Small and mid-sized factories want to automate machine tending, packing and assembly beside their workers, without a cage and without an integrator for every new part. They need a six-axis collaborative robot arm with a camera and light at its wrist, so that it finds parts that are not lying in a fixed place. Operators guide it by hand, move it between stations and run it for two shifts a day.

No cable may hang outside the arm. If power fails, the load must stay up.

Cost matters, but this is a mid-priced product, not the cheapest. We build 1,000 a year. The maker is a machine builder with milling, turning, sheet metal, painting and assembly. It has regular suppliers for castings, forgings, mouldings, extrusions, rubber, electronics and drive parts.

| Need | Target or limit |
|---|---|
| Reach, shoulder axis to wrist centre | 1,100 mm |
| Payload, centred at the tool face | 14 kg |
| Speed | first two axes 100°/s, others 150°/s |
| Travel | base and tool turn ±240°, others ±140° |
| Mass, for two people to lift | 37 kg at most |
| Supply from the existing cabinet | 48 V; 300 W typical, 1,500 W for seconds |
| Sinking of the tool when power fails at rest | 40 mm at most |
| Surroundings | IP54, 0 to 50 °C |
| Work beside people | ISO 10218-1, ISO/TS 15066 |
| Tool face | ISO 9409-1-50-4-M6 |
| Tool plugs | M8, 8 and 5 pins; 24 V, 1 A |
| Free room for a tool at the tool face | 80 mm diameter |
| Table | four M10 on a 177 mm circle; two 6 mm pins on a 195 mm circle, midway between bolts |

**Design reasoning**

## What 14 kg at full stretch asks

I split the reach into 536.1 mm from J2 to J3, 457.9 to J4 and 106 from J4 to the point where J5 and J6 cross, which makes 1,100. The tool face lies another 113.2 from J5, square to the last stretch. The wrist can therefore put the load √(106² + 113.2²) = 155 mm beyond J4, or 1,149 mm from the shoulder.

The payload then asks 14 × 9.81 × 1.149 = 158 N m of J2. The arm's own weight adds about 114 by the link mass budget, so J2 needs about 272 N m. J3 needs about 125 and J4 about 26.

## Three joint sizes, and an elbow that folds past

| Choice | Alternative | Why it loses |
|---|---|---|
| Three module sizes: J1–J2, J3, J4–J6 | Two sizes, with J3's drive in the wrist | Gears and motors add 3 × 1.22 kg near 1.05 m, or 38 N m. J2 would need 310, above its gear's 281 |
| Forearm 131 mm beside the upper arm | Both tubes in one plane | They touch at about 110° of fold; 140° is asked |
| Seams closed by radial screws | Outside flanges with axial M5 | The heads need about 9 mm more radius all round a 148 mm joint |
| Catch pin and slipping ratchet | Spring-applied disc brake | Its magnet must overcome the whole clamping force, 300 N at J2; the pin's solenoid works against under 1 N |

Each module is a T. The drive lies in the barrel and a neighbouring link bolts to a side port. The three wrist modules are alike.

## Torque at each joint

Each joint has a frameless motor, a hollow strain wave gear and a crossed roller bearing. The gear's outer toothed ring is the output, so the true ratio is one more than the nominal 120 or 100.

| N m | J1, J2 | J3 | J4–J6 |
|---|---|---|---|
| Needed, worst pose | 272 | 125 | 26 |
| Motor × ratio × 0.7 | 3.7 × 121: 313 | 2.2 × 101: 156 | 0.5 × 101: 35 |
| Gear's limit of mean torque | 281 | 140 | 51 |
| Joint's peak | 353 | 204 | 54 |
| Seam opens at | 720 | 410 | 120 |

J2 has only 3% in hand on its gear. The bearings' tilting ratings are to be confirmed with the gear supplier.

At 120°/s J2's motor turns at 120 × 121 / 6 = 2,420 rpm. At 180°/s the others turn at 3,030.

## Seams that close from the side

Once a module is built, nobody can reach its output face from the front. So the output flange sits in a collar, and radial cone-point screws bear on one flank of 90° dimples set 0.4 mm off the threads. Tightening them draws the faces together.

On the large joint, twelve M6 press with about 29 kN on a face from 47 to 64 mm radius. It opens at 29,200 × (0.064² + 0.047²) / (4 × 0.064) ≈ 720 N m, twice the peak. A rubber band covers the screws.

The forearm's root has a wrist's diameter but carries the elbow's moment. It therefore gets twelve M5 and a 32 mm spigot, and opens at about 400 N m against 204.

## Holding the load without power

A sprung pin rises into a four-tooth ratchet on the rotor. The ratchet slips between two dry linings, so the pin never has to stop the whole rotor. At J2 it holds 2 × 0.3 × 300 N × 0.020 m × 121 ≈ 440 N m, at J3 about 210 and in the wrist about 60.

The price is free travel of up to a quarter motor turn per joint. That is 15 mm at the tool from J2, 10 from J3 and 2 from J4. Stopping that drop, the linings slip 272 / (440 − 272) = 1.6 times as far again at J2, 1.5 at J3 and 0.8 at J4: 24, 14 and 2 mm. Without gear friction that makes 67 mm, against the 40 allowed. Eight teeth would halve it to 34, but they aren't in the model yet.

## Arms, castings and covers

The tubes are sized for stiffness. The upper arm's 110 mm waist with a 6 mm wall sees 353,000 / 48,400 = 7 MPa even at J2's peak. The forearm's root sees about 12 MPa across its screw holes, before local peaks. Even tripled by those, both stay below the fatigue strength, about 50 MPa for cast A356 and 95 for 6061-T6.

| Pieces | Material | Process, and what it asks |
|---|---|---|
| Base, housings, elbow, upper arm | A356 | Sand cast on cores, then machined at the seats. Turned from tube, the upper arm would start as a 10 kg blank |
| Forearm | 6061 | Turned from tube; it is almost straight |
| Coupling rings, spigots, output flanges, adapter plates, cable tubes | 6061 | Turned; all but the cable tubes are then drilled |
| End module, tool flange, pod bracket | 6061 | Turned or milled |
| Rotor hubs | C45 | Turned |
| Brake sheet parts | 304, C45 | Laser cut, some bent |
| Catch pins | 42CrMo4 | Turned, hardened, ground |
| Heat bridges | 6063 | Extruded, sawn, drilled |
| Caps, trim rings, pod hood and shell | PC-ABS | Moulded, with draft |
| Light ring, pod front | PC | Moulded |
| Bands; gaskets | NBR; foam | Moulded; laser cut |

Motors, gears, bearings, seals, encoder rings, solenoids, camera, buttons, sockets and fasteners are bought.

## A camera beside the tool

A camera on the tool's axis would look into the gripper. I set it 75 mm to the side in a pod, on a neck held by two M4 screws. Lamps shine through the pod's opal front, and a black baffle keeps their light from the lens. The pod stands 46 mm ahead of the tool face, so a shorter tool cannot reach a wide flat surface.

## Cables through the middle

Supply, bus and video run from board to board through hollow shafts of 23 mm bore, and 14 mm in the wrist. Slip rings would allow endless turning, but nobody asks for it, and they would have to pass 16 A and fast video.

The lines twist instead. They are gripped untwisted at mid-travel, and sleeved grommets lengthen the free stretch. I expect about 1,500° per metre in J1 and 1,850 in J6, against 1,700 for J1's heaviest wire and 2,000 for J6's pairs. J6's lines must pass a twist test before release, or J6 stops at the ±240° asked, about 1,640.

The larger drive boards lose about 5 W each, which two aluminium bridges lead into the housing at about 1.7 K/W, a rise of 9 K.

## Building and servicing it

1. Bond the stator into its housing. Slide in gear, bearing and rotor from the output end, then seal and output flange.
2. From the cap's end fit brake, ratchet, encoders, heat bridges and drive board.
3. Build upward from the base. Seat each module, tighten its radial screws crosswise, and thread and plug its cables.
4. Add end module, camera pod and tool flange, then caps and base cover.

For service, a cap comes off with three or four screws. The plugs pass every bore, so a board or a whole joint can be changed.

## Check against the brief

| Target | Verdict |
|---|---|
| Reach 1,100 mm | Met: 1,100 |
| Payload 14 kg | Not shown: holding takes 272 of 280 N m at J2 by the mass budget, to be confirmed by weighing the links. If that brings J2 above 280, the links beyond J3 must be lightened, where weight counts most. Fast moves to be tested |
| Speed | Met by rating: 120 and 180°/s; at full load to be tested. Beside people, contact forces may hold it lower |
| Travel | Met for each axis alone: ±270° at base and tool, ±163° at J3, ±180° elsewhere. On a wide table J3's housing touches down at about 100° of J2, as a table stops any arm bolted to it, so the controller stops J2 at ±95° there, which leaves 165 − 60 − 536 × sin 5° = 58 mm under the housing. Only work that needs J2's full 140° takes a bolted-down pedestal, no wider than the arm's foot and 330 mm high (the least is 536 × cos 40° + 60 − 165 = 306), which costs some reach at table level |
| Mass 37 kg | Met by budget: about 32.5 kg |
| 48 V, 300 W, peaks of 1,500 W | 48 V met; power to be tested |
| Sinking 40 mm | Missed by the sum: 67 mm, slip included. Needs the eight-tooth ratchets, for 34; to be tested |
| IP54, 0 to 50 °C | To be tested. Lip seals, bands and gaskets close every joint |
| ISO 10218-1, ISO/TS 15066 | To be tested |
| Tool face, table | Sizes met: four M6 and a 6 mm pin hole on 50 mm, 63 mm pilot; four 11 mm holes on 177 mm, two 6 mm pin holes on 195 mm, midway. The pin holes still need an H7 fit on the drawings |
| Tool plugs, 1 A | Met: 1.5 A, shared by both plugs |
| Tool room 80 mm | Met: 94 mm |
| No cable outside the arm | Met: all lines run inside from the base's gland to the tool plugs and the pod |
| Guiding by hand | FREE button at the end module; feel through the gears' friction to be tested |
| Two shifts a day | Open: gear life to be worked out, then tested |
| Mid-range cost | Not costed; needs suppliers' prices at 1,000 a year |

Weak spots that stay open:

- The fastest moves with 14 kg may ask up to 365 N m of J2, above its 353 peak. The controller must ease that ramp.
- J2's gear has a full-life rating of only about 178 N m. Constant work at full stretch cuts its life to (178 / 272)³ = 28%. I must work out the mean torque of two-shift cycles before release; above 178, J2 needs a larger gear.
- With the elbow folded far, some wrist poses would hit the upper arm. With the tool turned back toward J4, the camera pod can hit J4's housing. The controller must bar both.
- There are no torque sensors. Contact force is estimated from motor current, through the gear's friction. The controller therefore gets safety-rated limits on the arm's speed and on this estimated force. I set them on the first arm so that striking and clamping, both measured there, stay within ISO/TS 15066, which may lengthen the cycle. Until then no arm is released for work beside people.
- The video passes many plugs, so I measure its signal on the first arm, before the boards go into series.

The pedestal is an accessory, ordered and lifted apart from the arm, and the model doesn't have it. It is a steel tube of 139.7 × 5 mm, welded between two round plates 208 mm wide and 15 mm thick, and weighs about 13 kg. Its lower plate has the arm's own foot pattern; its upper one has the table's threads and pins.

design.py (build123d, millimetres) builds the pieces and their assembly, and ends with product, the parts list, where each made piece names the folder of its shop programs. Its other words: bodies: what moves as one, the first standing still; joins: how the copies of a body hold; joints: a tree, each at 0 in the pose drawn; stops: copies that meet at the end of a range; couples: gears, screws, belts and cables; followers: pushed along until they touch; springs: their two ends; order: each copy with the way it comes from, and how far; show: about six seconds of the product at work; stands: false if it is held, hung or bolted down; mounted: what a wall, door or bench holds; yearly: how many are made in a year; spec: the ratings, loads, sizes and flows of such a product; drives: what moves each axis; tools: tool points with their payload; harnesses: wires and cables with their ends, holds and runs, cut to length; tolerances: datums, sizes and fits that matter, by piece. Part 1 of 4:

FILE: design.py
"""Six-axis collaborative arm, 1100 mm reach, 14 kg payload, with a camera pod on its end module."""

from functools import cache
from math import atan2, cos, degrees, pi, radians, sin, sqrt, tan
from types import SimpleNamespace as Sizes

from build123d import *


# ---------------------------------------------------------------- axes
SHOULDER_HEIGHT = 165.2
UPPER_ARM = 536.1  # J2 to J3
FOREARM = 457.9  # J3 to J4
WRIST_SIDE = 156.3  # J1 to J5, along J2
FLANGE_REACH = 113.2  # J5 to the tool face
POSE = {1: -45, 2: -23.3, 3: 132.4, 4: -18.5, 5: 88, 6: -38}  # from the upright home position
TRAVEL = {1: 270, 2: 180, 3: 163, 4: 180, 5: 180, 6: 270}  # each way from home

# ---------------------------------------------------------------- fasteners and fits
PITCH = {2: 0.4, 2.5: 0.45, 3: 0.5, 4: 0.7, 5: 0.8, 6: 1}
CLEAR = {2: 2.4, 2.5: 2.9, 3: 3.4, 4: 4.5, 5: 5.5, 10: 11}
CAP_HEAD = {2: 3.8, 2.5: 4.5, 3: 5.5, 4: 7, 5: 8.5}  # ISO 4762
BUTTON_HEAD = {3: (5.7, 1.65)}  # ISO 7380
COUNTERBORE = {2.5: 5, 3: 5.9, 4: 7.4, 5: 8.9}
PLAY = 0.02  # on the radius of a turned pilot or a bonded seat
PORT_PLAY = 0.03  # on the radius of the pilot of a face that axial screws clamp
SOCKET_PLAY = 0.01  # on the radius of an output flange in its collar, and of a spigot in its tube
# Each seam is drawn shut by radial cone-point screws, which bear on one flank of a 90 degree dimple and so find their own depth.
# The dimple lies DRAW off the thread, twice what the two jigs stray together. At 4, 2.5 and 1.2 N m the M6, M5 and M4 screws press the faces
# with 29, 22 and 9 kN: the seams open at 720, 410 (forearm's root 400) and 120 N m, against peaks of 353, 204 and 54
DRAW, DIMPLE_PILOT = 0.4, 1.5
PRESS, LIGHT_PRESS = 0.015, 0.005  # on the radius of a press fit, and of a thin bearing's
LEAD_IN = 0.4

# ---------------------------------------------------------------- joint modules
# A module's z runs from its output face to its cap, and its side port looks along +y. Round sizes are radii.
CAP_DRAFT = 2
RIM_SLANT, CAP_SLANT = 22, 15  # lower and upper edge of the trim ring
BAND_T, BAND_STRETCH = 1.5, 0.6
BAND_GROOVE = 0.7  # the band is captive behind a rib of this height
BAND_LIP = Sizes(length=2, root=1, tip=0.9, lean=0.8, press=0.45)  # wipes the next housing's face, greased
CROWN_SINK, CROWN_RISE = 1.2, 2
INDEX_DOT = (1.5, 0.5)  # diameter and depth, on the rim of each coupling ring
LIP_H = 1.6  # the trim ring's lip in the cap
GASKET_T, GASKET_FREE = 1.4, 2  # closed-cell foam, which takes up the scatter of the posts
THIN_GASKET, THIN_FREE = 0.65, 1  # the same under the base's cover, at the light ring and in the pod's seam
RIM_LIP = 2.6  # on the housing, inside the trim ring
SEAM_GAP = 0.6  # between collar and housing
PILOT_H = 2.5
BREAK_THROUGH = 0.8  # of the tap drills, past the cored back of a housing's port wall
BEARING_W, STEADY_W, PRELOAD_T = 7, 4, 1
STEADY_SHOULDER, STEADY_RELIEF = 0.8, 0.5  # the rotor hub bears on the tube bearing's outer ring only
CORD, GROOVE_W, GROOVE_H = 1, 1.6, 0.8  # O-rings
TUBE_SEAT = 4.4
JOINT_SEAL_W, SEAL_TRACK_H = 5, 5.5  # the lip seal in the housing's mouth, and the output flange's rim that it runs on
SHAFT_SEAL = Sizes(w=4, section=3.5, seat=3.4, shoulder=2.5)  # sprung oil seals on the reducer's input; the rear one runs on the shaft's shoulder

# Brake, encoders and boards, in heights above the housing's ledge
SHEET, FORK_T, RATCHET_T, DISC_T, GUIDE_T, BOARD_T = 1.52, 1.21, 1.9, 3.04, 4.76, 1.6
BEND_R = 1.6
RATCHET_Z, CATCH_CLEAR = 6.9, 0.6
TOOTH = Sizes(count=4, root=8, tip=4, past=0.6, round=1.5)  # past: beyond the catch pin's axis
BRAKE_STROKE = CATCH_CLEAR + RATCHET_T
# The ratchet slips on the rotor hub between two linings, so the catch pin has only its 13 g to stop: 0.3 J at full speed.
LINING_T, THRUST_T, FRICTION_H, FRICTION_FREE = 0.8, 1.21, 4, 9
CLUTCH_Z = RATCHET_Z - LINING_T - THRUST_T - FRICTION_H
CIRCLIP_Z = RATCHET_Z + RATCHET_T + LINING_T + THRUST_T
CATCH = Sizes(d=6, play=0.03, collar=7.5, foot=-1.8, pocket=8, bore=4.2)
# The spring pushes 0.57 N engaged and 0.77 N released; with the fork's weight the plunger needs 0.6 N to start and 0.8 N to hold.
# The coil's current is regulated, so its conical pole gives 1.1 N or more at 0.75 A and holds 2 N at 0.3 A, cold or at 90 C.
CATCH_SPRING = Sizes(outer=4, wire=0.25, coils=8, free=15, fitted=5.5)
GUIDE_W, GUIDE_SCREWS = 11, 9.5  # the guide block's screws lie so far to each side of the pin
FORK_Z, FORK_W, TIP_W, TIP_OUT = 10.5, 3.5, 3, 1.3  # the fork's tip presses on the pin, so far outside its axis
PIVOT_Z, PIVOT_D, FORK_EYE, EAR_W = 6.5, 2, 2.03, 6
EAR_OUT = 7  # outer face of the preload ring's ears
PIN_TIGHT = 0.02
SOLENOID_SET = 1.6  # slots by which the release is set
SOLENOID = Sizes(length=20, width=12, height=11, axis=6.3, holes=10, pin_out=5, pole=5, play=0.05)
PLUNGER = Sizes(r=2, rod=0.75, cone=2.5, stroke=4, collar=1.5, collar_t=0.5)  # the collar on its rod keeps it in the frame, whichever way up the joint stands
SOLENOID_Z = FORK_Z + FORK_T + SOLENOID.pin_out + SOLENOID.length / 2
LOW_POST, HIGH_POST = 16, 10
ENCODER_Z = SHEET + LOW_POST
DRIVER_Z = ENCODER_Z + BOARD_T + HIGH_POST
SENSOR_H, SENSOR_GAP = 1, 0.4  # each encoder ring slides on its seat, is set on a feeler gauge over its sensor, and locked
READ_GAP, MAGNET_T = SENSOR_H + SENSOR_GAP, 3.4
TRACK_PITCH = 3.6  # between the master and the nonius track, as the iC-MU sensors read them; they take 16, 32 or 64 master pole pairs
RING_TRAVEL = 1  # of the output's ring each way, for a stack of +-0.8; the motor's has 0.4 over the circlip, for +-0.35
SET_SCREW = (2, 4)  # holds each encoder ring
HUB_FLAT = 1.2  # depth of the two flats that drive the thrust washers
LEAD_SLOT = 8
GROMMET_LIP, GROMMET_GRIP = 1.5, 3
# Two heat bridges lead the drive board's loss through soft pads into ribs of the housing, 1.7 K/W together
BRIDGE = Sizes(length=15, column=7.5, shelf=7.5, shelf_t=3, height=27.6, on_sleeve=2, screw=3.5, grip=24)
PAD_FREE = 2

WRIST_KIT = Sizes(  # J4 to J6
    name="Wrist", stator=30, air_gap=21.5, rotor_bore=16.5, overhang=4.5, sleeve=34, neck=12.5, tube=8.5, tube_bore=7, steady=11.5,
    clutch=16, catch=23, pivot=36.8, tab=37, post=37, post_angles=(30, 150, 210, 330), board=40.5, magnet=20,
    sensor=Sizes(chip="iC-MU150", pole=1.5, pairs=32, master="inside"),
    circlip=Sizes(t=1.2, groove=23.9, slot=1.3, back=3, lug=4.4, hole=2, gap=4.2),  # DIN 471
    bridge_angles=(240, 300), edge_grommet=(31, 62), grommet=6, bundle=3.6)  # the trunk's plugs pass the grommets' holes and the tube
ARM_KIT = Sizes(  # J1 to J3
    name="Arm", stator=42.5, air_gap=31.5, rotor_bore=25.5, overhang=5.5, sleeve=47, neck=17.5, tube=13.5, tube_bore=11.5, steady=16,
    clutch=23, catch=30, pivot=49.8, tab=49, post=50.5, post_angles=(45, 135, 225, 315), board=54.5, magnet=28,
    sensor=Sizes(chip="iC-MU", pole=1.28, pairs=64, master="outside"),
    circlip=Sizes(t=1.5, groove=33, slot=1.6, back=3.9, lug=5.6, hole=2.5, gap=5),  # DIN 471
    bridge_angles=(247.5, 292.5), edge_grommet=(43, 90), grommet=8, bundle=4.5)
DISC_ROOM = 4  # from the winding to the ledge

# rated: within the reducer's limit of mean torque (281, 140 and 51 N m) and what the motor gives through it; peak: within its limit of repeated torque (459, 204 and 70)
LARGE = Sizes(  # J1, J2
    name="Large", kit=ARM_KIT, rim=74, barrel=76, waist=122, top=206, port_z=97.2, port_y=84, blend=38,
    ring_t=9.5, seam=20, rim_z=156, cap_z=170, cap_wall=2.5, cap_round=9, cap_screw=4, cap_circle=65.5, cap_angles=(45, 135, 225, 315),
    wall=6, web=10, port_bore=50, port_circle=58, socket=64, screw=5, count=12, short=12, radial=(6, 10), cap_post=75, dowel=(5, 20, 7), seal_track=62.5, spout=34,
    gear=32, ratio=120, gear_r=71, gear_wall=4, gear_circle=66, gear_start=0, gear_screw=40, race=58.5, race_w=24, hat_t=3.5, adapter_t=6,
    spline=55, spline_t=14, teeth=40.5, out_circle=50, out_screw=25, shaft=22.5, shaft_bore=18, bearing=29, stack=36,
    motor_torque=3.7, rated=280, peak=353, speed=120, gear_grams=2970, motor_grams=900, amps=15, lead="AWG18", slip_force=300)
MEDIUM = Sizes(  # J3
    name="Medium", kit=ARM_KIT, rim=58, barrel=60, waist=92, top=162, port_z=76, port_y=69, blend=30,
    ring_t=7, seam=16, rim_z=120, cap_z=131, cap_wall=2.2, cap_round=7, cap_screw=3, cap_circle=50.5, cap_angles=(45, 135, 225, 315),
    wall=5, web=9, port_bore=38, port_circle=44.5, socket=49.5, screw=4, count=12, short=10, radial=(5, 8), cap_post=30, dowel=(4, 16, 6.5), seal_track=47.5, spout=0,
    gear=25, ratio=100, gear_r=55, gear_wall=4, gear_circle=51, gear_start=0, gear_screw=35, race=45, race_w=20, hat_t=3, adapter_t=5,
    spline=42.5, spline_t=10, teeth=32, out_circle=38.5, out_screw=20, shaft=20, shaft_bore=14.5, bearing=26, stack=21,
    motor_torque=2.2, rated=140, peak=204, speed=180, gear_grams=1380, motor_grams=560, amps=11, lead="AWG20", slip_force=170)
SMALL = Sizes(  # J4 to J6
    name="Small", kit=WRIST_KIT, rim=44, barrel=45.5, waist=66, top=123, port_z=57, port_y=49, blend=21,
    ring_t=4, seam=11.5, rim_z=87, cap_z=96, cap_wall=2, cap_round=6.5, cap_screw=3, cap_circle=37, cap_angles=(90, 210, 330),
    wall=4.4, web=7, port_bore=28, port_circle=33, socket=37, screw=3, count=8, short=8, radial=(4, 6), cap_post=20, dowel=(3, 10, 10), seal_track=35, spout=16,
    gear=17, ratio=100, gear_r=40, gear_wall=3.5, gear_circle=37, gear_start=15, gear_screw=25, race=31.5, race_w=16, hat_t=2.5, adapter_t=3.5,
    spline=30, spline_t=6.5, teeth=21.5, out_circle=27, out_screw=16, shaft=12.5, shaft_bore=9.5, bearing=18.5, stack=10,
    motor_torque=0.5, rated=37, peak=54, speed=180, gear_grams=570, motor_grams=150, amps=3, lead="AWG22", slip_force=70)
GEAR_SCREWS = 12

for j in (LARGE, MEDIUM, SMALL):
    j.race_z = j.seam + j.spline_t
    j.hat_z = j.race_z + j.race_w
    j.adapter_z = j.hat_z + j.hat_t
    j.seat = j.adapter_z + j.adapter_t  # the housing's shoulder for the reducer
    j.gear_head_z = j.seat + j.web - 1 - j.gear_screw
    j.rear_bearing_z = j.seat - 1.5 - BEARING_W
    j.stack_z = j.seat + 1 + j.kit.overhang
    j.stack_top = j.stack_z + j.stack
    j.steady_z = j.stack_top - 2  # the bearing that steadies the cable tube
    j.ledge = j.stack_top + j.kit.overhang + DISC_ROOM
    j.driver_top = j.ledge + DRIVER_Z + BOARD_T
    j.post_z = j.ledge if j.cap_circle > j.kit.post else j.driver_top  # where the cap's posts stand
    j.cap_seat = j.post_z + j.cap_post
    j.band_w = j.seam - j.ring_t
    j.collar = j.rim - BAND_T
    j.under_head = j.ring_t - (BUTTON_HEAD[3][1] if j is SMALL else j.screw) - 0.25
    j.out_head_z = j.ring_t + j.screw + 0.3
    j.front_seal_z = j.seam - BEARING_W - PRELOAD_T - SHAFT_SEAL.seat
    j.rear_seal_z = j.rear_bearing_z - 1 - SHAFT_SEAL.w
    j.hub_z = j.front_seal_z - TUBE_SEAT  # underside of the output flange
    j.dowel_d, j.dowel_l, j.dowel_angle = j.dowel
    j.dowel_out = (j.dowel_l - j.ring_t) / 2
    j.spigot_h = 2 * j.band_w
    j.room = j.barrel - j.wall
    j.port_wall = j.web + 1
    j.port_drill = j.port_wall + BREAK_THROUGH

# The forearm's root has the wrist's outside, but carries the elbow's moment: it has the elbow's screws and a long spigot
FORE_ROOT = Sizes(name="Forearm", rim=SMALL.rim, collar=SMALL.collar, socket=SMALL.socket, band_w=MEDIUM.band_w, spigot_h=32, web=MEDIUM.web, port_bore=27, port_circle=32,
                  screw=4, count=12, short=16, radial=(5, 6), under_head=8.5, dowel_d=4, dowel_l=16, dowel_angle=105, dowel_out=4.5)

# ---------------------------------------------------------------- base, tubes, elbow
BASE_H = SHOULDER_HEIGHT - LARGE.port_z
FOOT_R, FOOT_T, BASE_TOP_R, BASE_HOLLOW = 104, 15, 76, 1.5
FOOT_CIRCLE, POCKET_W, POCKET_ROOT = 88.5, 37, 77.7
SPOT_FACE, GLAND_SEAT = (21, 1), 30  # for M10 washers, ISO 7089
FOOT_ANGLES = (45, 135, 225, 315)
BASE_WALL, BASE_DECK = 9, 11
FOOT_PIN_D, FOOT_PIN_CIRCLE, FOOT_PIN_DEPTH = 6, 97.5, 8
COVER_R, COVER_RECESS, COVER_CIRCLE, COVER_LAND, COVER_CORNER = 92.5, 4.5, 73, 3.5, 7
GLAND_D, GLAND_PITCH, GLAND_Z, GLAND_FACE, GLAND_BOSS = 20, 1.5, 36, 101, 36
EARTH_AT, EARTH_BOSS = (0, 61), 2
ELBOW_REACH = 63  # J3 to the forearm's end
ELBOW_WALL, ELBOW_FULLNESS = 6, 2.1
FOREARM_SIDE = WRIST_SIDE - SMALL.port_y - SMALL.port_z
ELBOW_RISE = LARGE.port_y + LARGE.port_z - MEDIUM.port_z - FOREARM_SIDE
UPPER_TUBE = UPPER_ARM - LARGE.port_y - MEDIUM.port_y
UPPER_FLARE = ((63.5, 55), (58, 110))  # radius, distance from the root
UPPER_WAIST, UPPER_WALL = (55, 250), 6
FORE_TUBE = FOREARM - ELBOW_REACH - SMALL.port_y
FORE_WAIST, FORE_BORE = 41, 36.5
ANCHOR = Sizes(circle=26.8, reach=11, width=8, base=2, height=5)  # holds the trunk behind the elbow

# ---------------------------------------------------------------- end module: z = 0 on the tool face, the pod toward +x
END_L = FLANGE_REACH - SMALL.port_z
END_R = SMALL.rim
TOOL = Sizes(pilot=31.5, pilot_h=6, recess=15.75, recess_h=6, circle=25, screw=6, depth=9, pin=6)  # ISO 9409-1-50-4-M6
FLANGE_T, FLANGE_ROUND, LIGHT_H = 13, 3, 5
END_TOP = -FLANGE_T - LIGHT_H
END_BORE, END_FLOOR = 35, 10
FLANGE_CIRCLE, FLANGE_ANGLES = 38.25, (0, 60, 120, 180, 240, 300)
CROWN_R, FLANGE_PILOT, FLANGE_DOWEL = 41.5, 1.5, 194  # the end module's crown passes inside the light ring and carries the flange
FITTING_Z, FITTING_SEAT = -35.5, 43  # button and sockets
FREE_ANGLE, SOCKET_ANGLES = -62, (65, 115)
BUTTON_D, BUTTON_PITCH, BEZEL_D = 10, 0.75, 13.5
SOCKET_D, SOCKET_PITCH = 8, 0.5
TOOL_BOARD_R, TOOL_BOARD_GAP, TOOL_BOARD_CIRCLE, TOOL_BOARD_ANGLES = 34.6, 2, 31, (45, 135, 225, 315)
TOOL_BOARD_Z = END_FLOOR - END_L + TOOL_BOARD_GAP
PIPE_CIRCLE, PIPE_L, PIPE_D, PIPE_SLOT = 31.5, 22.5, 2.6, 4  # light pipes from the tool board's lamps to the ring
PIPE_ANGLES = (30, 90, 150, 210, 270, 330)
POD_X = 75  # the camera's axis
POD_SEAM, POD_FRONT, POD_WALL = -24.5, 46, 2.2
POD_HOOD = ((0, 56, 80, 20), (12, 55, 78.5, 20), (24, 52, 75.5, 19.5), (33, 45.5, 69.5, 18), (38.5, 35, 59, 14.5), (41, 20, 42, 9))  # rise, depth, width, corner
POD_SHELL = ((0, 56, 80, 20), (36, 54.5, 77, 20), (POD_FRONT - POD_SEAM, 51, 70, 19))
STRAP_W, STRAP_DEPTH = 20, 0.5  # the sunk panel that carries the buttons
POD_BUTTONS = (11.5, 27)  # above the seam
NECK_W, NECK_H, NECK_FLAT, NECK_END, NECK_BORE, NECK_SCREWS = 30, 22, 41, 54, 11, 20
DECK_T, DECK_SIZE = 4, (49.8, 73.4, 17)  # its edge locates the hood
TONGUE_H, TONGUE_IN = 2.4, 1.6  # the hood's tongue in the shell
NUT_SEATS = (POD_WALL, 3.1, POD_WALL)  # of the pod's buttons, under their bezels
POD_POSTS, POD_POST_L = ((-3, 25.5), (12, 23)), 60
HOOD_SCREWS = ((POD_X + 12.5, -16.3), (POD_X + 12.5, 16.3))
CAMERA = Sizes(side=26, body=30, lens=16, length=62, holes=20)
FLUTE_AT, FLUTE_R, FLUTE_FLOOR = (-16, 28), 3.8, 5  # the shell's two fluted corners, each with a screw at its foot
FRONT_T, FRONT_IN = 2, 1.3  # the opal front, which spreads the lamps' light
GATE_ROOM = 0.6  # at one end of it, for the gate's stub; the bond fills it
NECK_SEAL = Sizes(x=46, t=5, gap=1.6, taper=1, squeeze=0.9)  # foam between the neck and the hood's notch
WINDOW_D, WINDOW_T, LENS_HOLE = 18, 1, 18
BAFFLE_D, BAFFLE_L = 20, 7.5  # keeps the lamps' light from the lens
LAMP_CIRCLE, LAMPS = 14.5, 4
LIGHT_BOARD = (42, 60, 12)


# ================================================================ helpers
UP = (Align.CENTER, Align.CENTER, Align.MIN)
DOWN = (Align.CENTER, Align.CENTER, Align.MAX)
FLIP = Rot(180, 0, 0)


def polar(r, angle):
    return r * cos(radians(angle)), r * sin(radians(angle))


def spaced(count, start=0):
    return [start + 360 * k / count for k in range(count)]


def circle_of(r, angles, z=0, down=False):
    """Places on a bolt circle; their z points out of the work."""
    return [Pos(*polar(r, a), z) * (FLIP if down else Pos()) for a in angles]


def spokes(r, angles, z):
    """Places round a rim; their z points outward."""
    return [Rot(0, 0, a) * Pos(r, 0, z) * Rot(0, 90, 0) for a in angles]


def outline(*points):
    """A half section for turning, from (radius, z); a third number chamfers that corner, "arc" marks the middle of an arc."""
    path = []
    for k, p in enumerate(points):
        if len(p) == 3 and p[2] != "arc":
            here = Vector(p[:2])
            path += [tuple(here + (Vector(q[:2]) - here).normalized() * p[2])[:2] for q in (points[k - 1], points[(k + 1) % len(points)])]
        else:
            path.append(p)
    with BuildSketch(Plane.XZ) as section:
        with BuildLine():
            for k, p in enumerate(path):
                after = path[(k + 1) % len(path)]
                if len(p) == 3:
                    ThreePointArc(path[k - 1], p[:2], after)
                elif len(after) == 2:
                    Line(p, after)
        make_face()
    return section.sketch


def annulus(inner, outer, z0, z1, mode=Mode.ADD):
    revolve(outline((inner, z0), (outer, z0), (outer, z1), (inner, z1)), Axis.Z, mode=mode)


def bores(places, d, depth):
    with Locations(*places):
        Cylinder(d / 2, depth, align=DOWN, mode=Mode.SUBTRACT)


def tapped(places, d, depth):
    """Blind threads at their major diameter, with the tap drill two pitches deeper."""
    bores(places, d, depth)
    bores(places, d - PITCH[d], depth + 2 * PITCH[d])


def sunk(places, d, grip, head_room):
    """Clearance holes with counterbores; the places lie under the screws' heads."""
    bores(places, CLEAR[d], grip)
    bores([p * FLIP for p in places], COUNTERBORE[d], head_room)


def slanted(z, angle):
    return Plane(origin=(0, 0, z), x_dir=(1, 0, 0), z_dir=(0, -sin(radians(angle)), cos(radians(angle))))


def port_of(j):
    """The side port's face, z outward."""
    return Pos(0, j.port_y, j.port_z) * Rot(-90, 0, 0)


def port_seat(j):
    """Where a coupling ring or a spigot lies on it."""
    return port_of(j) * Rot(0, 0, 180)


def dowel_at(j, z=0, down=False):
    return circle_of(j.port_circle, [j.dowel_angle], z, down)


def dowel_hole(j):
    """Diameter and depth of the holes that the dowel's ends slide into."""
    return j.dowel_d + 0.1, j.dowel_out + 0.7


def port_screws(j, z=0):
    return circle_of(j.port_circle, [a for a in spaced(j.count, 180 / j.count) if a != j.dowel_angle], z)


def port_thread(j):
    return j.short - j.under_head + 2 * PITCH[j.screw]


def band_groove(j, tube):
    """Where the band's groove begins and ends: on a coupling ring, or from a tube's end."""
    return (BAND_LIP.length, j.band_w) if tube else (j.ring_t, j.seam - BAND_LIP.length)


def radial_screws(j, r, tube=False, off=0.0):
    """Places round the middle of the band's groove."""
    return spokes(r, spaced(j.count), sum(band_groove(j, tube)) / 2 + off)


def radial_threads(j, tube=False):
    """Through a collar or a tube's end: (places, size, depth)."""
    floor = j.collar - BAND_GROOVE
    return radial_screws(j, floor, tube), j.radial[0], floor - j.socket + 0.5


def dimple_seats(j, tube=False):
    """(places, diameter). A flange is drawn down into its ring, a tube down over its spigot."""
    return radial_screws(j, j.socket, tube, -DRAW if tube else DRAW), j.radial[0] + 2 * DRAW


def dimples(places, d):
    with Locations(*places):
        CounterSinkHole(DIMPLE_PILOT / 2, d / 2, d / 2, counter_sink_angle=90)


def cone_point(d):
    """Height of the 90 degree point, ISO 4027."""
    return 3 * d / 8


def gear_screws(j, z):
    return circle_of(j.gear_circle, spaced(GEAR_SCREWS, j.gear_start), z, down=True)


def output_screws(j, z):
    return circle_of(j.out_circle, spaced(j.count, 180 / j.count), z, down=True)


def port_face(j, place):
    """Pilot bore, screw circle and dowel hole of a face that takes a coupling ring or a tube spigot."""
    bores([place], 2 * j.port_bore, PILOT_H + 0.5)
    tapped([place * p for p in port_screws(j)], j.screw, port_thread(j))
    bores([place * p for p in dowel_at(j)], *dowel_hole(j))


# ================================================================ housings, trim rings, caps
def girth(j, z):
    """The module's outer radius: it swells from the seam to the waist, and is drafted from there to the cap."""
    if z >= j.waist:
        return j.barrel - (z - j.waist) * tan(radians(CAP_DRAFT))
    return j.barrel - (j.barrel - j.rim) * ((j.waist - z) / (j.waist - j.seam)) ** 2


def neck(j):
    """The side port: a loft from its round face through saddle-shaped rings that run out into the barrel."""
    ribs = []
    for angle in spaced(40, 90):
        x, rise = polar(j.rim, angle)
        z = j.port_z + rise
        corner = Vector(x, sqrt(girth(j, z) ** 2 - x * x), z)
        free = j.port_z - j.rim - j.seam - 0.3 if rise < 0 else j.rim_z + j.rim * tan(radians(RIM_SLANT)) - j.port_z - j.rim - 1
        run = free + (j.blend - free) * cos(radians(angle)) ** 2
        rib = []
        for t in (0, 0.2, 0.4, 0.6, 0.8, 1):
            on_z = z + t * t * run * sin(radians(angle)) * (1 - 0.35 * cos(radians(angle)) ** 2)
            on_angle = degrees(atan2(corner.Y, x) - t * t * run * cos(radians(angle)) * 0.6 / j.barrel)
            rib.append(Vector(*polar(girth(j, on_z) - 0.5 * t * t, on_angle), on_z) + Vector(0, (j.port_y - corner.Y) * (1 - t) ** 2, 0))
        ribs.append(rib)
    rings = [Wire(Edge.make_spline(list(ring), periodic=True, parameters=list(range(41)))) for ring in zip(*ribs)]
    root = Wire(Edge.make_spline([Vector(a.X / 4, -j.barrel / 2, j.port_z + (a.Z - j.port_z) / 4) for a, *_ in ribs], periodic=True, parameters=list(range(41))))
    return Solid(Shell([Face(rings[0]), *Shell.make_loft(rings).faces(), *Shell.make_loft([rings[-1], root], ruled=True).faces(), Face(root)])).fix()


def housing_skin(j):
    middle = (j.seam + j.waist) / 2
    with BuildPart() as skin:
        barrel = outline((0, j.seam), (j.rim, j.seam), (girth(j, middle), middle, "arc"), (j.barrel, j.waist), (girth(j, j.top), j.top), (0, j.top))
        revolve(barrel.rotate(Axis.Z, -90), Axis.Z)
        add(neck(j))
    return skin.part


def housing_room(j, stock=0.0):
    """The core: gear bore, motor sleeve, the ring-shaped cable way round it, and the port. Stock is left on what is bored"""
    k, floor, gear_case = j.kit, j.seat + j.web, j.gear_r + j.gear_wall
    with BuildPart() as room:
        revolve(outline((0, floor), (j.room, floor), (j.room, j.top), (0, j.top)).rotate(Axis.Z, -90), Axis.Z)
        with Locations(port_of(j)):
            Cylinder(j.port_bore - 1.5, j.port_y, align=DOWN)
        with Locations(port_of(j) * Pos(0, 0, -j.port_wall)):
            Cylinder(j.rim - j.wall, j.port_y - j.port_wall, align=DOWN)
        revolve(outline((0, 0), (gear_case, 0), (gear_case, floor), (k.sleeve, floor), (k.sleeve, j.ledge + stock), (0, j.ledge + stock)), Axis.Z, mode=Mode.SUBTRACT)
        with Locations(*[Rot(0, 0, a) * Pos(j.barrel / 2, 0, floor) for a in k.post_angles + k.bridge_angles]):  # ribs, which carry the posts and the heat bridges
            Box(j.barrel, j.wall + 3, j.ledge - floor, align=UP, mode=Mode.SUBTRACT)
            if stock:
                Box(2 * j.room - j.barrel - 1.4, j.wall + 3, j.ledge + stock - floor, align=UP, mode=Mode.SUBTRACT)
        for a in set(j.cap_angles) - set(k.post_angles):  # lug for the cap's post over the port
            with BuildSketch(Plane.XY.offset(j.driver_top + stock)):
                with Locations(polar(j.cap_circle + 3.8, a)):
                    SlotCenterToCenter(6, 7, rotation=a)
            extrude(amount=-j.web - stock, mode=Mode.SUBTRACT)
        revolve(outline((0, j.seam - 5), (j.gear_r - stock, j.seam - 5), (j.gear_r - stock, j.seat - stock), (k.stator - stock, j.seat - stock),
                        (k.stator - stock, j.stack_top - stock), (k.stator - 1.5 - stock, j.stack_top - stock), (k.stator - 1.5 - stock, j.ledge + 5), (0, j.ledge + 5)), Axis.Z)
        with Locations((0, -k.sleeve + 4, j.stack_top + 1)):  # way out for the motor's leads
            Box(LEAD_SLOT, 12, j.ledge + 3 - j.stack_top, align=UP)
    return room.part


def bridge_places(k, z=0):
    """On the heat bridges' screws, x outward."""
    return [Rot(0, 0, a) * Pos(k.sleeve - BRIDGE.on_sleeve + BRIDGE.screw, 0, z) for a in k.bridge_angles]


def post_holes(j):
    """Threads for the standoffs and the heat bridges: (places, size, depth)."""
    holes = [(circle_of(j.kit.post, j.kit.post_angles, j.ledge), 3, 6), (bridge_places(j.kit, j.ledge), 3, 7)]
    if own := [a for a in j.cap_angles if j.cap_circle > j.kit.post or a not in j.kit.post_angles]:
        holes.append((circle_of(j.cap_circle, own, j.post_z), j.cap_screw, 8))
    return holes


def rim_lip_plan(j, more=0.0):
    """The lip's outside on the slanted rim; it leans with the slant, and clears the trim ring by 0.3."""
    r, lean, stretch = girth(j, j.rim_z) - j.cap_wall - 0.3, RIM_LIP * sin(radians(RIM_SLANT)) / 2, 1 / cos(radians(RIM_SLANT))
    with BuildSketch() as plan:
        with Locations((0, (lean - r * tan(radians(RIM_SLANT)) * tan(radians(CAP_DRAFT))) * stretch)):
            Ellipse(r + more, (r - lean) * stretch + more)
        if not more:  # it ends before the wall gets too thin for it
            with Locations((0, j.barrel / 3)):
                Rectangle(3 * r, r, align=(Align.CENTER, Align.MIN), mode=Mode.SUBTRACT)
    return plan.sketch


def make_housing(j):
    k = j.kit
    with BuildPart() as housing:
        add(housing_skin(j))
        split(bisect_by=slanted(j.rim_z, RIM_SLANT), keep=Keep.BOTTOM)
        extrude(slanted(j.rim_z, RIM_SLANT) * rim_lip_plan(j), RIM_LIP)
        add(housing_room(j), mode=Mode.SUBTRACT)
        for r, z in ((j.gear_r, j.seam), (k.stator, j.seat)):  # lead-ins
            revolve(outline((r - 1, z), (r + LEAD_IN, z), (r - 1, z + 1 + LEAD_IN)), Axis.Z, mode=Mode.SUBTRACT)
        bores([Pos(0, 0, j.ledge)], 2 * k.stator + 1.4, DISC_T)  # recess of the brake disc
        bores(gear_screws(j, j.seat), j.screw, j.web)
        for places, d, depth in post_holes(j):
            tapped(places, d, depth)
        port_face(j, port_seat(j))
        bores([port_seat(j) * p for p in port_screws(j)], j.screw - PITCH[j.screw], j.port_drill)
    return housing.part


def cap_body(j, inset=0.0):
    """The cap as a solid, or with an inset the room under it: drafted side, rounded shoulder, a domed crown in a sunk ring, screw notches."""
    top, r, round_ = j.top - inset, girth(j, j.top - j.cap_round) - inset, j.cap_round - inset
    crown, bevel = r - round_ - 1, j.cap_round / 3
    dome, apex = crown - bevel, top - CROWN_SINK + CROWN_RISE
    ball = (dome ** 2 + CROWN_RISE ** 2) / (2 * CROWN_RISE)
    notch = COUNTERBORE[j.cap_screw] + 0.6 + 1.6 * inset
    with BuildPart() as body:
        revolve(outline((0, j.waist), (j.barrel - inset, j.waist), (r, top - round_), (r - round_ * (1 - sqrt(0.5)) - 0.05, top - round_ * (1 - sqrt(0.5)) - 0.05, "arc"),
                        (r - round_, top), (crown, top), (dome, top - CROWN_SINK), (dome / 2, apex - ball + sqrt(ball ** 2 - dome ** 2 / 4), "arc"), (0, apex)), Axis.Z)
        floor = j.cap_seat + j.cap_wall - inset
        for a in j.cap_angles:
            with BuildSketch(Plane.XY.offset(floor)):
                with Locations(polar(j.cap_circle + 10, a)):
                    SlotCenterToCenter(20, notch, rotation=a)
            extrude(amount=j.top + 1 - floor, taper=-CAP_DRAFT, mode=Mode.SUBTRACT)
    return body.part


def cap_screws(j):
    return circle_of(j.cap_circle, j.cap_angles, j.cap_seat + j.cap_wall)


def make_cap(j):
    with BuildPart() as cap:
        add(cap_body(j))
        add(cap_body(j, j.cap_wall), mode=Mode.SUBTRACT)
        split(bisect_by=slanted(j.cap_z, CAP_SLANT), keep=Keep.TOP)
        bores(cap_screws(j), CLEAR[j.cap_screw], j.cap_wall)
    return cap.part


def trim_lip(j):
    """Centre (y) and outer radius of the lip that enters the cap."""
    r = girth(j, j.cap_z) - j.cap_wall
    return -r * tan(radians(CAP_SLANT)) * tan(radians(CAP_DRAFT)), r - 0.2


def make_trim_ring(j):
    y, lip = trim_lip(j)
    seat = slanted(j.cap_z, CAP_SLANT)
    with BuildPart() as trim:
        revolve(outline((j.barrel - j.cap_wall, j.waist), (j.barrel, j.waist), (girth(j, j.top), j.top), (girth(j, j.top) - j.cap_wall, j.top)), Axis.Z)
        split(bisect_by=seat, keep=Keep.BOTTOM)
        for outer, height in ((lip + 0.8, -1.2), (lip, LIP_H)):
            with BuildSketch(seat):
                with Locations((0, y / cos(radians(CAP_SLANT)))):
                    Ellipse(outer, outer / cos(radians(CAP_SLANT)))
                    Ellipse(lip - 1.1, (lip - 1.1) / cos(radians(CAP_SLANT)), mode=Mode.SUBTRACT)
            extrude(amount=height, dir=(0, 0, 1))
        split(bisect_by=slanted(j.rim_z, RIM_SLANT).offset(GASKET_T), keep=Keep.TOP)
    return trim.part


def make_gasket(j):
    r, stretch = girth(j, j.rim_z) - 0.1, 1 / cos(radians(RIM_SLANT))
    with BuildPart() as gasket:
        with BuildSketch():
            with Locations((0, -r * tan(radians(RIM_SLANT)) * tan(radians(CAP_DRAFT)) * stretch)):
                Ellipse(r, r * stretch)
            add(rim_lip_plan(j, 0.15), mode=Mode.SUBTRACT)
        extrude(amount=GASKET_FREE)
    return gasket.part


def make_band(j):
    """Moulded under size and stretched into the collar's groove; its lip keeps splashes and grit from the seam."""
    lip, bore = BAND_LIP, j.collar - BAND_GROOVE - BAND_STRETCH
    root, tip = j.band_w - lip.length, j.band_w + lip.press
    with BuildPart() as band:
        revolve(outline((bore, 0), (j.rim, 0, 0.3), (j.rim, root), (j.rim - lip.lean, tip), (j.rim - lip.lean - lip.tip, tip),
                        (j.rim - lip.root, root), (bore, root)), Axis.Z)
    return band.part


def coupling_ring_section(j):
    bore, top, floor, rib = j.port_bore - 3, j.seam - SEAM_GAP, j.collar - BAND_GROOVE, band_groove(j, False)[1]
    return outline((bore, -PILOT_H, LEAD_IN), (j.port_bore - PORT_PLAY, -PILOT_H, LEAD_IN), (j.port_bore - PORT_PLAY, 0), (j.rim, 0, LEAD_IN), (j.rim, j.ring_t, LEAD_IN),
                   (floor, j.ring_t), (floor, rib), (j.collar, rib), (j.collar, top, 0.3), (j.socket, top, LEAD_IN), (j.socket, j.ring_t), (bore, j.ring_t, LEAD_IN))


def index_dot(j):
    return spokes(j.rim, [0], j.ring_t / 2)


def make_coupling_ring(j):
    with BuildPart() as ring:
        revolve(coupling_ring_section(j), Axis.Z)
        sunk(port_screws(j, j.under_head), j.screw, j.under_head, j.ring_t)
        bores(dowel_at(j, j.ring_t), j.dowel_d - PIN_TIGHT, j.ring_t)
        bores(*radial_threads(j))
        bores(index_dot(j), *INDEX_DOT)
    return ring.part


# ================================================================ base, tubes, elbow
def base_body(inset=0.0, low=0.0, high=BASE_H):
    """The flared base with its bolt pockets and the gland's boss (toward -x), or with an inset the room inside it."""
    middle = ((FOOT_R + BASE_TOP_R) / 2 - BASE_HOLLOW - inset, (FOOT_T + BASE_H) / 2)
    with BuildPart() as body:
        if inset:
            revolve(outline((0, low), (COVER_R - COVER_LAND, low), (COVER_R - COVER_LAND - 1, FOOT_T + 8), middle, (BASE_TOP_R - 5, high), (0, high)), Axis.Z)
        else:
            crown = [(BASE_TOP_R - 0.2, high)] if high > BASE_H else []
            revolve(outline((0, low), (FOOT_R, low), (FOOT_R - 0.6, FOOT_T), (*middle, "arc"), (BASE_TOP_R, BASE_H), *crown, (0, high)), Axis.Z)
            with BuildSketch(Plane.YZ.offset(-GLAND_FACE - 1)):
                with Locations((0, GLAND_Z)):
                    Circle(GLAND_BOSS / 2)
                Polygon((-GLAND_BOSS / 2 - 1.5, FOOT_T - 2), (GLAND_BOSS / 2 + 1.5, FOOT_T - 2), (GLAND_BOSS / 2, GLAND_Z), (-GLAND_BOSS / 2, GLAND_Z), align=None)
            boss = extrude(amount=31, mode=Mode.PRIVATE)
            add(boss.split(Plane((-GLAND_FACE, 0, GLAND_Z), z_dir=(1, 0, -tan(radians(2))))))
        for a in FOOT_ANGLES:
            with BuildSketch(Plane.XY.offset(low if inset else FOOT_T)):
                with Locations(polar(POCKET_ROOT + POCKET_W / 2 + 20, a)):
                    SlotCenterToCenter(40, POCKET_W + 2 * inset, rotation=a)
            extrude(amount=BASE_H + 10, taper=-2 if inset else -1.5, mode=Mode.SUBTRACT)
    return body.part


BASE_SEAT = Pos(0, 0, BASE_H) * Rot(0, 0, 180)
GLAND_PLACE = Pos(-GLAND_FACE + 1, 0, GLAND_Z) * Rot(0, -90, 0)
COVER_SCREWS = circle_of(COVER_CIRCLE, FOOT_ANGLES, COVER_RECESS, down=True)
FOOT_PINS = circle_of(FOOT_PIN_CIRCLE, (90, 270), down=True)
EARTH_PLACE = Pos(*EARTH_AT, BASE_H - BASE_DECK - EARTH_BOSS) * FLIP


def earth_boss(stock=0.0):
    """Faced bare for the earth wire's lug"""
    with BuildPart() as boss:
        with BuildSketch(Plane((*EARTH_AT, BASE_H - BASE_DECK))):
            Circle(6.5)
        extrude(amount=-EARTH_BOSS - stock, taper=5)
    return boss.part


def cover_plan(inset=0.0):
    """The cover's recess. It passes inside four pads, which carry the bolts' force to the table"""
    with BuildSketch() as plan:
        Circle(COVER_R - inset)
        with Locations(*circle_of(POCKET_ROOT + POCKET_W / 2, FOOT_ANGLES)):
            Circle(POCKET_W / 2 + inset, mode=Mode.SUBTRACT)
        fillet([v for v in plan.vertices() if abs(v.Y) > 1 and Vector(v).length > COVER_R - inset - 0.1], COVER_CORNER - inset)
    return plan.sketch


def make_base():
    with BuildPart() as base:
        add(base_body())
        add(base_body(BASE_WALL, high=BASE_H - BASE_DECK), mode=Mode.SUBTRACT)
        add(earth_boss())
        bores([Pos(0, 0, BASE_H)], 2 * LARGE.port_bore, BASE_DECK)
        bores(port_screws(LARGE, BASE_H), LARGE.screw, BASE_DECK)
        bores([BASE_SEAT * p for p in dowel_at(LARGE)], *dowel_hole(LARGE))
        bores(circle_of(FOOT_CIRCLE, FOOT_ANGLES, FOOT_T), CLEAR[10], FOOT_T)
        bores(circle_of(FOOT_CIRCLE, FOOT_ANGLES, FOOT_T), *SPOT_FACE)
        extrude(cover_plan(), COVER_RECESS, mode=Mode.SUBTRACT)
        tapped(COVER_SCREWS, 3, 6)
        tapped([EARTH_PLACE], 4, 6)
        bores(FOOT_PINS, FOOT_PIN_D, FOOT_PIN_DEPTH)
        bores([GLAND_PLACE], GLAND_D, 25)
        bores([GLAND_PLACE * FLIP], GLAND_SEAT, 3)
    return base.part


def make_base_cover():
    with BuildPart() as cover:
        extrude(cover_plan(0.4), SHEET)
        bores(circle_of(COVER_CIRCLE, FOOT_ANGLES, SHEET), CLEAR[3], SHEET)
    return cover.part


def make_base_gasket():
    with BuildPart() as gasket:
        extrude(cover_plan(0.4), THIN_FREE)
        with BuildSketch():
            Circle(COVER_R - COVER_LAND - 1.5)
            with Locations(*circle_of(POCKET_ROOT + POCKET_W / 2, FOOT_ANGLES)):
                Circle(POCKET_W / 2 + BASE_WALL, mode=Mode.SUBTRACT)
        extrude(amount=THIN_FREE, mode=Mode.SUBTRACT)
        bores(circle_of(COVER_CIRCLE, FOOT_ANGLES, THIN_FREE), CLEAR[3], THIN_FREE)
    return gasket.part


def tube_spigot_section(j):
    bore = j.port_bore - (4 if j is FORE_ROOT else 3)
    return outline((bore, -PILOT_H, LEAD_IN), (j.port_bore - PORT_PLAY, -PILOT_H, LEAD_IN), (j.port_bore - PORT_PLAY, 0), (j.socket - SOCKET_PLAY, 0, LEAD_IN),
                   (j.socket - SOCKET_PLAY, j.spigot_h, 1), (bore, j.spigot_h, 1))


ANCHOR_PLACE = Pos(-ANCHOR.circle, 0, FORE_ROOT.spigot_h)


def make_tube_spigot(j):
    with BuildPart() as spigot:
        revolve(tube_spigot_section(j), Axis.Z)
        sunk(port_screws(j, j.under_head), j.screw, j.under_head, j.spigot_h)
        bores(dowel_at(j, down=True), j.dowel_d - PIN_TIGHT, j.dowel_l - j.dowel_out if j is FORE_ROOT else j.spigot_h)
        dimples(*dimple_seats(j, tube=True))
        if j is FORE_ROOT:
            tapped([ANCHOR_PLACE], 3, 5)
    return spigot.part


def tube_threads(j, end):
    """The radial screws' threads at a tube's end; end is that end's place, z into the tube"""
    places, d, depth = radial_threads(j, tube=True)
    return [end * p for p in places], d, depth


def tube_mouth(j):
    """From the socket round the rib and the band's groove"""
    floor, (rib, shoulder) = j.collar - BAND_GROOVE, band_groove(j, True)
    return [(j.socket, 0, LEAD_IN), (j.collar, 0, 0.3), (j.collar, rib), (floor, rib), (floor, shoulder)]


def far_end(points, length):
    return [(p[0], length - p[1], *p[2:]) for p in reversed(points)]


def upper_arm_section(stock=0.0):
    a, b, top = LARGE, MEDIUM, UPPER_TUBE
    (flare, flare_z), (slim, slim_z), (waist, waist_z) = *UPPER_FLARE, UPPER_WAIST
    if stock:
        root = [(a.socket - stock, -stock), (a.rim, -stock)]
        tip = [(b.rim, top + stock), (b.socket - stock, top + stock)]
    else:
        root, tip = tube_mouth(a), far_end(tube_mouth(b), top)
    return outline(*root, (a.rim, a.band_w), (flare, flare_z, "arc"), (slim, slim_z), (waist, waist_z, "arc"), (b.rim, top - b.band_w), *tip,
                   (b.socket - stock, top - b.spigot_h - 2), (b.socket - 2, top - b.spigot_h - 2), (b.socket - 2, top - b.spigot_h - 6),
                   (b.rim - UPPER_WALL - 1, top - b.spigot_h - 16), (waist - UPPER_WALL, waist_z, "arc"),
                   (slim - UPPER_WALL, slim_z), (flare - UPPER_WALL, flare_z, "arc"), (a.socket - 2.5, a.spigot_h + 16), (a.socket - 2.5, a.spigot_h + 2), (a.socket - stock, a.spigot_h + 2))


UPPER_ENDS = ((LARGE, Pos()), (MEDIUM, Pos(0, 0, UPPER_TUBE) * FLIP))
FORE_ENDS = ((FORE_ROOT, Pos()), (SMALL, Pos(0, 0, FORE_TUBE) * FLIP))


def make_upper_arm():
    with BuildPart() as arm:
        revolve(upper_arm_section(), Axis.Z)
        for j, end in UPPER_ENDS:
            bores(*tube_threads(j, end))
    return arm.part


def forearm_section():
    root, tip = ([(FORE_BORE, j.spigot_h + 2), (j.socket, j.spigot_h + 2), *tube_mouth(j), (j.rim, j.band_w)] for j, _ in FORE_ENDS)
    return outline(*root, (FORE_WAIST, FORE_TUBE / 2, "arc"), *far_end(tip, FORE_TUBE))


def make_forearm():
    with BuildPart() as arm:
        revolve(forearm_section(), Axis.Z)
        for j, end in FORE_ENDS:
            bores(*tube_threads(j, end))
    return arm.part


ELBOW_FACES = ((MEDIUM, FLIP), (FORE_ROOT, Pos(ELBOW_REACH, 0, ELBOW_RISE) * Rot(0, 90, 0)))


def elbow_body(inset=0.0):
    """Circles that fan round the crook, from J3's face (z = 0) to the forearm's (+x)."""
    rings = []
    for step in range(7):
        t = step * pi / 12
        full = (cos(t) ** ELBOW_FULLNESS + sin(t) ** ELBOW_FULLNESS) ** (-1 / ELBOW_FULLNESS)
        crook = Vector(ELBOW_REACH - (ELBOW_REACH - MEDIUM.rim) * cos(t), 0, (ELBOW_RISE - SMALL.rim) * sin(t))
        back = Vector(ELBOW_REACH - (ELBOW_REACH + MEDIUM.rim) * full * cos(t), 0, (ELBOW_RISE + SMALL.rim) * full * sin(t))
        across = crook - back
        rings.append(Wire.make_circle(across.length / 2 - inset, Plane((crook + back) / 2, x_dir=across, z_dir=across.cross(Vector(0, 1, 0)))))
    return Solid.make_loft(rings)


def elbow_room():
    with BuildPart() as room:
        add(elbow_body(ELBOW_WALL))
        for j, face in ELBOW_FACES:
            split(bisect_by=Plane(face).offset(-j.web - 1), keep=Keep.BOTTOM)
        for j, face in ELBOW_FACES:
            with Locations(face):
                Cylinder(j.port_bore - 1.5, j.web + 3, align=DOWN)
    return room.part


def make_elbow():
    with BuildPart() as elbow:
        add(elbow_body())
        add(elbow_room(), mode=Mode.SUBTRACT)
        for j, face in ELBOW_FACES:
            port_face(j, face)
    return elbow.part


# ================================================================ end module and camera pod
FREE_PLACE = spokes(FITTING_SEAT, [FREE_ANGLE], FITTING_Z)[0]
SOCKET_PLACES = spokes(FITTING_SEAT, SOCKET_ANGLES, FITTING_Z)
NECK_Z = POD_SEAM - NECK_H / 2 - 1  # its bore and screws
NECK_PLACES = [Pos(NECK_FLAT, y, NECK_Z) * Rot(0, 90, 0) for y in (-NECK_SCREWS / 2, NECK_SCREWS / 2)]
NECK_WAY = Pos(NECK_END, 0, NECK_Z) * Rot(0, 90, 0)
FLANGE_SCREWS = circle_of(FLANGE_CIRCLE, FLANGE_ANGLES, -TOOL.pilot_h - 3.3)
TOOL_SCREWS = circle_of(TOOL.circle, spaced(4, 45))
TOOL_PIN = circle_of(TOOL.circle, [0])

TOOL_BOARD_SEATS = circle_of(TOOL_BOARD_CIRCLE, TOOL_BOARD_ANGLES, END_FLOOR - END_L)
FLANGE_PIN = circle_of(FLANGE_CIRCLE, [FLANGE_DOWEL], -FLANGE_T)


def end_module_section():
    return outline((SMALL.port_bore, -END_L, LEAD_IN), (END_R, -END_L, LEAD_IN), (END_R, END_TOP, 0.2), (CROWN_R, END_TOP), (CROWN_R, -FLANGE_T, 0.3),
                   (END_BORE, -FLANGE_T, 0.3), (END_BORE, END_FLOOR - END_L), (SMALL.port_bore, END_FLOOR - END_L, LEAD_IN))


def make_end_module():
    with BuildPart() as module:
        revolve(end_module_section(), Axis.Z)
        port_face(SMALL, Pos(0, 0, -END_L) * FLIP)
        tapped(circle_of(FLANGE_CIRCLE, FLANGE_ANGLES, -FLANGE_T), 3, 7.5)
        bores(FLANGE_PIN, SMALL.dowel_d - PIN_TIGHT, SMALL.dowel_l - SMALL.dowel_out)
        with Locations(*[Rot(0, 0, a) * Pos(FLANGE_CIRCLE, 0, -FLANGE_T) for a in PIPE_ANGLES]):
            Box(10, PIPE_SLOT, LIGHT_H - 0.3, align=DOWN, mode=Mode.SUBTRACT)
        bores(TOOL_BOARD_SEATS, 2.5, END_FLOOR)
        with Locations((NECK_FLAT + 5, 0, POD_SEAM)):  # seat of the pod's neck
            Box(10, 2 * END_R, NECK_H + 0.1, align=DOWN, mode=Mode.SUBTRACT)
        bores(NECK_PLACES, 4, 10)
        bores([NECK_WAY], NECK_BORE, NECK_END - END_BORE + 1)
        bores([p * FLIP for p in (FREE_PLACE, *SOCKET_PLACES)], BEZEL_D + 0.5, 2)
        bores([FREE_PLACE], BUTTON_D, 10)
        bores(SOCKET_PLACES, SOCKET_D, 10)
    return module.part


def make_light_ring():
    """Each pipe ends under a 45 degree facet, which turns its light out along a spoke to the rim."""
    high, inner, heel = LIGHT_H - 2 * THIN_GASKET, CROWN_R + 0.2, PIPE_CIRCLE - PIPE_D / 2 - 0.1
    with BuildPart() as spoke:
        with BuildSketch():
            with Locations((heel, 0)):
                Rectangle(inner + 1 - heel, PIPE_D + 0.4, align=(Align.MIN, Align.CENTER))
        extrude(amount=PIPE_D, taper=2)
        split(bisect_by=Plane((heel, 0, 0.3), z_dir=(1, 0, -1)))
        with Locations((PIPE_CIRCLE, 0)):
            Cone(PIPE_D / 2 - 0.3, PIPE_D / 2, PIPE_L, align=DOWN)
    with BuildPart() as ring:
        revolve(outline((inner, 0), (END_R, 0), (END_R - 0.1, high), (inner + 0.1, high)), Axis.Z)
        with Locations(*[Rot(0, 0, a) for a in PIPE_ANGLES]):
            add(spoke.part)
    return ring.part


def make_light_ring_gasket():
    with BuildPart() as gasket:
        annulus(CROWN_R + 0.1, END_R - 0.2, 0, THIN_FREE)
    return gasket.part


def tool_flange_section():
    bulge = FLANGE_ROUND * (1 - sqrt(0.5))
    pilot = [(0, -FLANGE_T - FLANGE_PILOT), (END_BORE - PLAY, -FLANGE_T - FLANGE_PILOT, 0.3), (END_BORE - PLAY, -FLANGE_T)]
    return outline(*pilot, (END_R, -FLANGE_T, 0.2), (END_R, -TOOL.pilot_h - FLANGE_ROUND), (END_R - bulge, -TOOL.pilot_h - bulge, "arc"),
                   (END_R - FLANGE_ROUND, -TOOL.pilot_h), (TOOL.pilot, -TOOL.pilot_h), (TOOL.pilot, 0, 0.6), (TOOL.recess, 0),
                   (TOOL.recess, -TOOL.recess_h), (0, -TOOL.recess_h))


def make_tool_flange():
    with BuildPart() as flange:
        revolve(tool_flange_section(), Axis.Z)
        tapped(TOOL_SCREWS, TOOL.screw, TOOL.depth - 1)
        bores(TOOL_PIN, TOOL.pin, TOOL.depth - 2)
        sunk(FLANGE_SCREWS, 3, FLANGE_T, 4)
        bores([p * FLIP for p in FLANGE_PIN], *dowel_hole(SMALL))
    return flange.part


def pod_body(rows, way, inset=0.0):
    """The hood (way -1) or the shell (way 1) as a solid, or with an inset the room inside it."""
    with BuildPart() as body:
        for rise, depth, width, corner in rows:
            sink = inset * (rise / rows[-1][0]) ** 3
            side = sqrt(inset ** 2 - (0.9 * sink) ** 2) if way < 0 else inset
            with BuildSketch(Plane((POD_X, 0, POD_SEAM + way * (rise - sink)))):
                RectangleRounded(depth - 2 * side, width - 2 * side, corner - side)
        loft()
    return body.part


@cache
def pod_buttons():
    """Two buttons on the hood's side and one on its crown, each square to the sunk panel."""
    panel, places = pod_body(POD_HOOD, -1, STRAP_DEPTH), []
    for start, way in [((POD_X, 0, POD_SEAM - rise), Vector(0, 1, 0)) for rise in POD_BUTTONS] + [((POD_X, 0, POD_SEAM), Vector(0, 0, -1))]:
        point, normal = max(panel.find_intersection_points(Axis(start, way)), key=lambda hit: hit[0].dot(way))
        places.append(Plane(point, x_dir=(1, 0, 0), z_dir=normal).location)
    return places


POD_POST_AT = [(POD_X + x, side * y) for x, y in POD_POSTS for side in (-1, 1)]
DECK_Z = POD_SEAM - DECK_T
CAMERA_SCREWS = [Pos(POD_X, y * CAMERA.holes / 2, DECK_Z) * FLIP for y in (-1, 1)]
DECK_WAYS = [Pos(POD_X, 0, POD_SEAM), Pos(POD_X + 3.2, -19, POD_SEAM)]  # for the camera's and the light's leads


def notch_plan(more=0.0):
    """The hood's drafted notch round the neck, seen along it."""
    half, low = NECK_W / 2 + NECK_SEAL.gap + more, -NECK_H - NECK_SEAL.gap - more
    with BuildSketch() as plan:
        Polygon((half + NECK_SEAL.taper, 0), (-half - NECK_SEAL.taper, 0), (-half, low), (half, low), align=None)
    return plan.sketch


def across_neck(x):
    return Plane((x, 0, POD_SEAM), x_dir=(0, 1, 0), z_dir=(1, 0, 0))


def neck_notch():
    with BuildPart() as notch:
        extrude(across_neck(NECK_FLAT) * notch_plan(), NECK_END + 4 - NECK_FLAT)
    return notch.part


def make_neck_gasket():
    with BuildPart() as gasket:
        extrude(notch_plan(NECK_SEAL.squeeze), NECK_SEAL.t)
        Box(NECK_W, 2 * NECK_H, NECK_SEAL.t, align=UP, mode=Mode.SUBTRACT)
    return gasket.part


def seam_plan(inset):
    _, depth, width, corner = POD_HOOD[0]
    with BuildSketch(Plane((POD_X, 0, POD_SEAM))) as plan:
        RectangleRounded(depth - 2 * inset, width - 2 * inset, corner - inset)
    return plan.sketch


def make_pod_hood(drilled=True):
    with BuildPart() as strap:
        with BuildSketch(Plane.XZ):
            with Locations((POD_X, POD_SEAM - 2 - 30)):
                SlotOverall(60, STRAP_W, rotation=90)
        extrude(amount=50, both=True)
        add(pod_body(POD_HOOD, -1, STRAP_DEPTH), mode=Mode.SUBTRACT)
    with BuildPart() as room:
        add(pod_body(POD_HOOD, -1, POD_WALL + STRAP_DEPTH))
        for x, y in HOOD_SCREWS:  # bosses
            with BuildSketch(Plane.XY.offset(DECK_Z)):
                with Locations((x, y)):
                    Circle(2.9)
            extrude(amount=-40, taper=-0.55, mode=Mode.SUBTRACT)
    with BuildPart() as hood:
        add(pod_body(POD_HOOD, -1))
        add(strap.part, mode=Mode.SUBTRACT)
        add(room.part, mode=Mode.SUBTRACT)
        extrude(seam_plan(TONGUE_IN), TONGUE_H, taper=1)
        extrude(seam_plan(POD_WALL + STRAP_DEPTH), TONGUE_H, taper=-1, mode=Mode.SUBTRACT)
        with Locations((NECK_END, 0, POD_SEAM)):
            Box(NECK_END - NECK_FLAT + 4, NECK_W + 8, TONGUE_H, align=UP, mode=Mode.SUBTRACT)
        add(neck_notch(), mode=Mode.SUBTRACT)
        with Locations(*[(x, y, DECK_Z) for x, y in HOOD_SCREWS]):
            Cone(1, 1.25, 26, align=DOWN, mode=Mode.SUBTRACT)
        if drilled:
            bores([p * Pos(0, 0, 1) for p in pod_buttons()], BUTTON_D + 0.2, 6)
    return hood.part


def make_pod_gasket():
    with BuildPart() as gasket:
        extrude(seam_plan(0), THIN_FREE)
        extrude(seam_plan(TONGUE_IN - 0.05), THIN_FREE, mode=Mode.SUBTRACT)
    return gasket.part


WELL_Z = POD_SEAM + POD_POST_L + BOARD_T + 2  # under the heads of the front's screws
FRONT_SCREWS = [Pos(x, y, WELL_Z) for x, y in POD_POST_AT[2:]]
FLUTE_SCREWS = [Pos(POD_X + FLUTE_AT[0], side * FLUTE_AT[1], POD_SEAM + FLUTE_FLOOR) * Rot(0, 0, side * 135) for side in (-1, 1)]
DECK_THREADS = [Pos(x, y, POD_SEAM) for x, y in POD_POST_AT] + [p * Pos(0, 0, -FLUTE_FLOOR) for p in FLUTE_SCREWS]


def flutes(wall=0.0):
    """The two flutes, or with a wall what they take of the room inside."""
    with BuildPart() as cut:
        for place in FLUTE_SCREWS:
            for z, more in ((-wall, wall), (POD_FRONT - POD_SEAM, wall + 1)):
                with BuildSketch(Plane(place).offset(z)) as vee:
                    r = FLUTE_R + more
                    Polygon((-2 * r, 0), (20, -(20 + 2 * r) * tan(pi / 6)), (20, (20 + 2 * r) * tan(pi / 6)), align=None)
                    fillet(vee.vertices().sort_by(Axis.X)[0], r)
            loft()
    return cut.part


def front_plan(inset):
    """The shell's fluted outline at its front."""
    _, depth, width, corner = POD_SHELL[-1]
    with BuildPart() as slab:
        with BuildSketch(Plane((POD_X, 0, POD_FRONT))):
            RectangleRounded(depth - 2 * inset, width - 2 * inset, corner - inset)
        extrude(amount=-1)
        add(flutes(inset), mode=Mode.SUBTRACT)
    return slab.faces().sort_by(Axis.Z)[-1]


def shell_room(wall):
    with BuildPart() as room:
        add(pod_body(POD_SHELL, 1, wall))
        add(flutes(wall), mode=Mode.SUBTRACT)
        split(bisect_by=Plane.XY.offset(POD_FRONT - FRONT_T - 0.7 * wall), keep=Keep.BOTTOM)
    return room.part


def make_pod_shell():
    with BuildPart() as shell:
        add(pod_body(POD_SHELL, 1))
        chamfer(shell.faces().sort_by(Axis.Z)[-1].edges(), 0.4)
        split(bisect_by=Plane.XY.offset(POD_SEAM + THIN_GASKET))
        add(flutes(), mode=Mode.SUBTRACT)
        add(shell_room(POD_WALL), mode=Mode.SUBTRACT)
        extrude(seam_plan(TONGUE_IN - 0.15), TONGUE_H + 0.3, mode=Mode.SUBTRACT)
        extrude(front_plan(FRONT_IN), -FRONT_T, mode=Mode.SUBTRACT)
        extrude(front_plan(FRONT_IN + 2), -FRONT_T - POD_WALL, mode=Mode.SUBTRACT)
        with Locations(*[p * Pos(0, 0, -FLUTE_FLOOR) for p in FLUTE_SCREWS]):  # feet on the deck
            Cone(3.1, 3.2, FLUTE_FLOOR - 1, align=UP)
        bores(FLUTE_SCREWS, CLEAR[3], FLUTE_FLOOR)
    return shell.part


def screw_wells(wall):
    with BuildPart() as wells:
        with Locations(*[p * Pos(0, 0, -wall) for p in FRONT_SCREWS]):
            Cone(3 + 0.7 * wall, 3.2 + 0.7 * wall, POD_FRONT - WELL_Z + wall / 2, align=UP)
    return wells.part
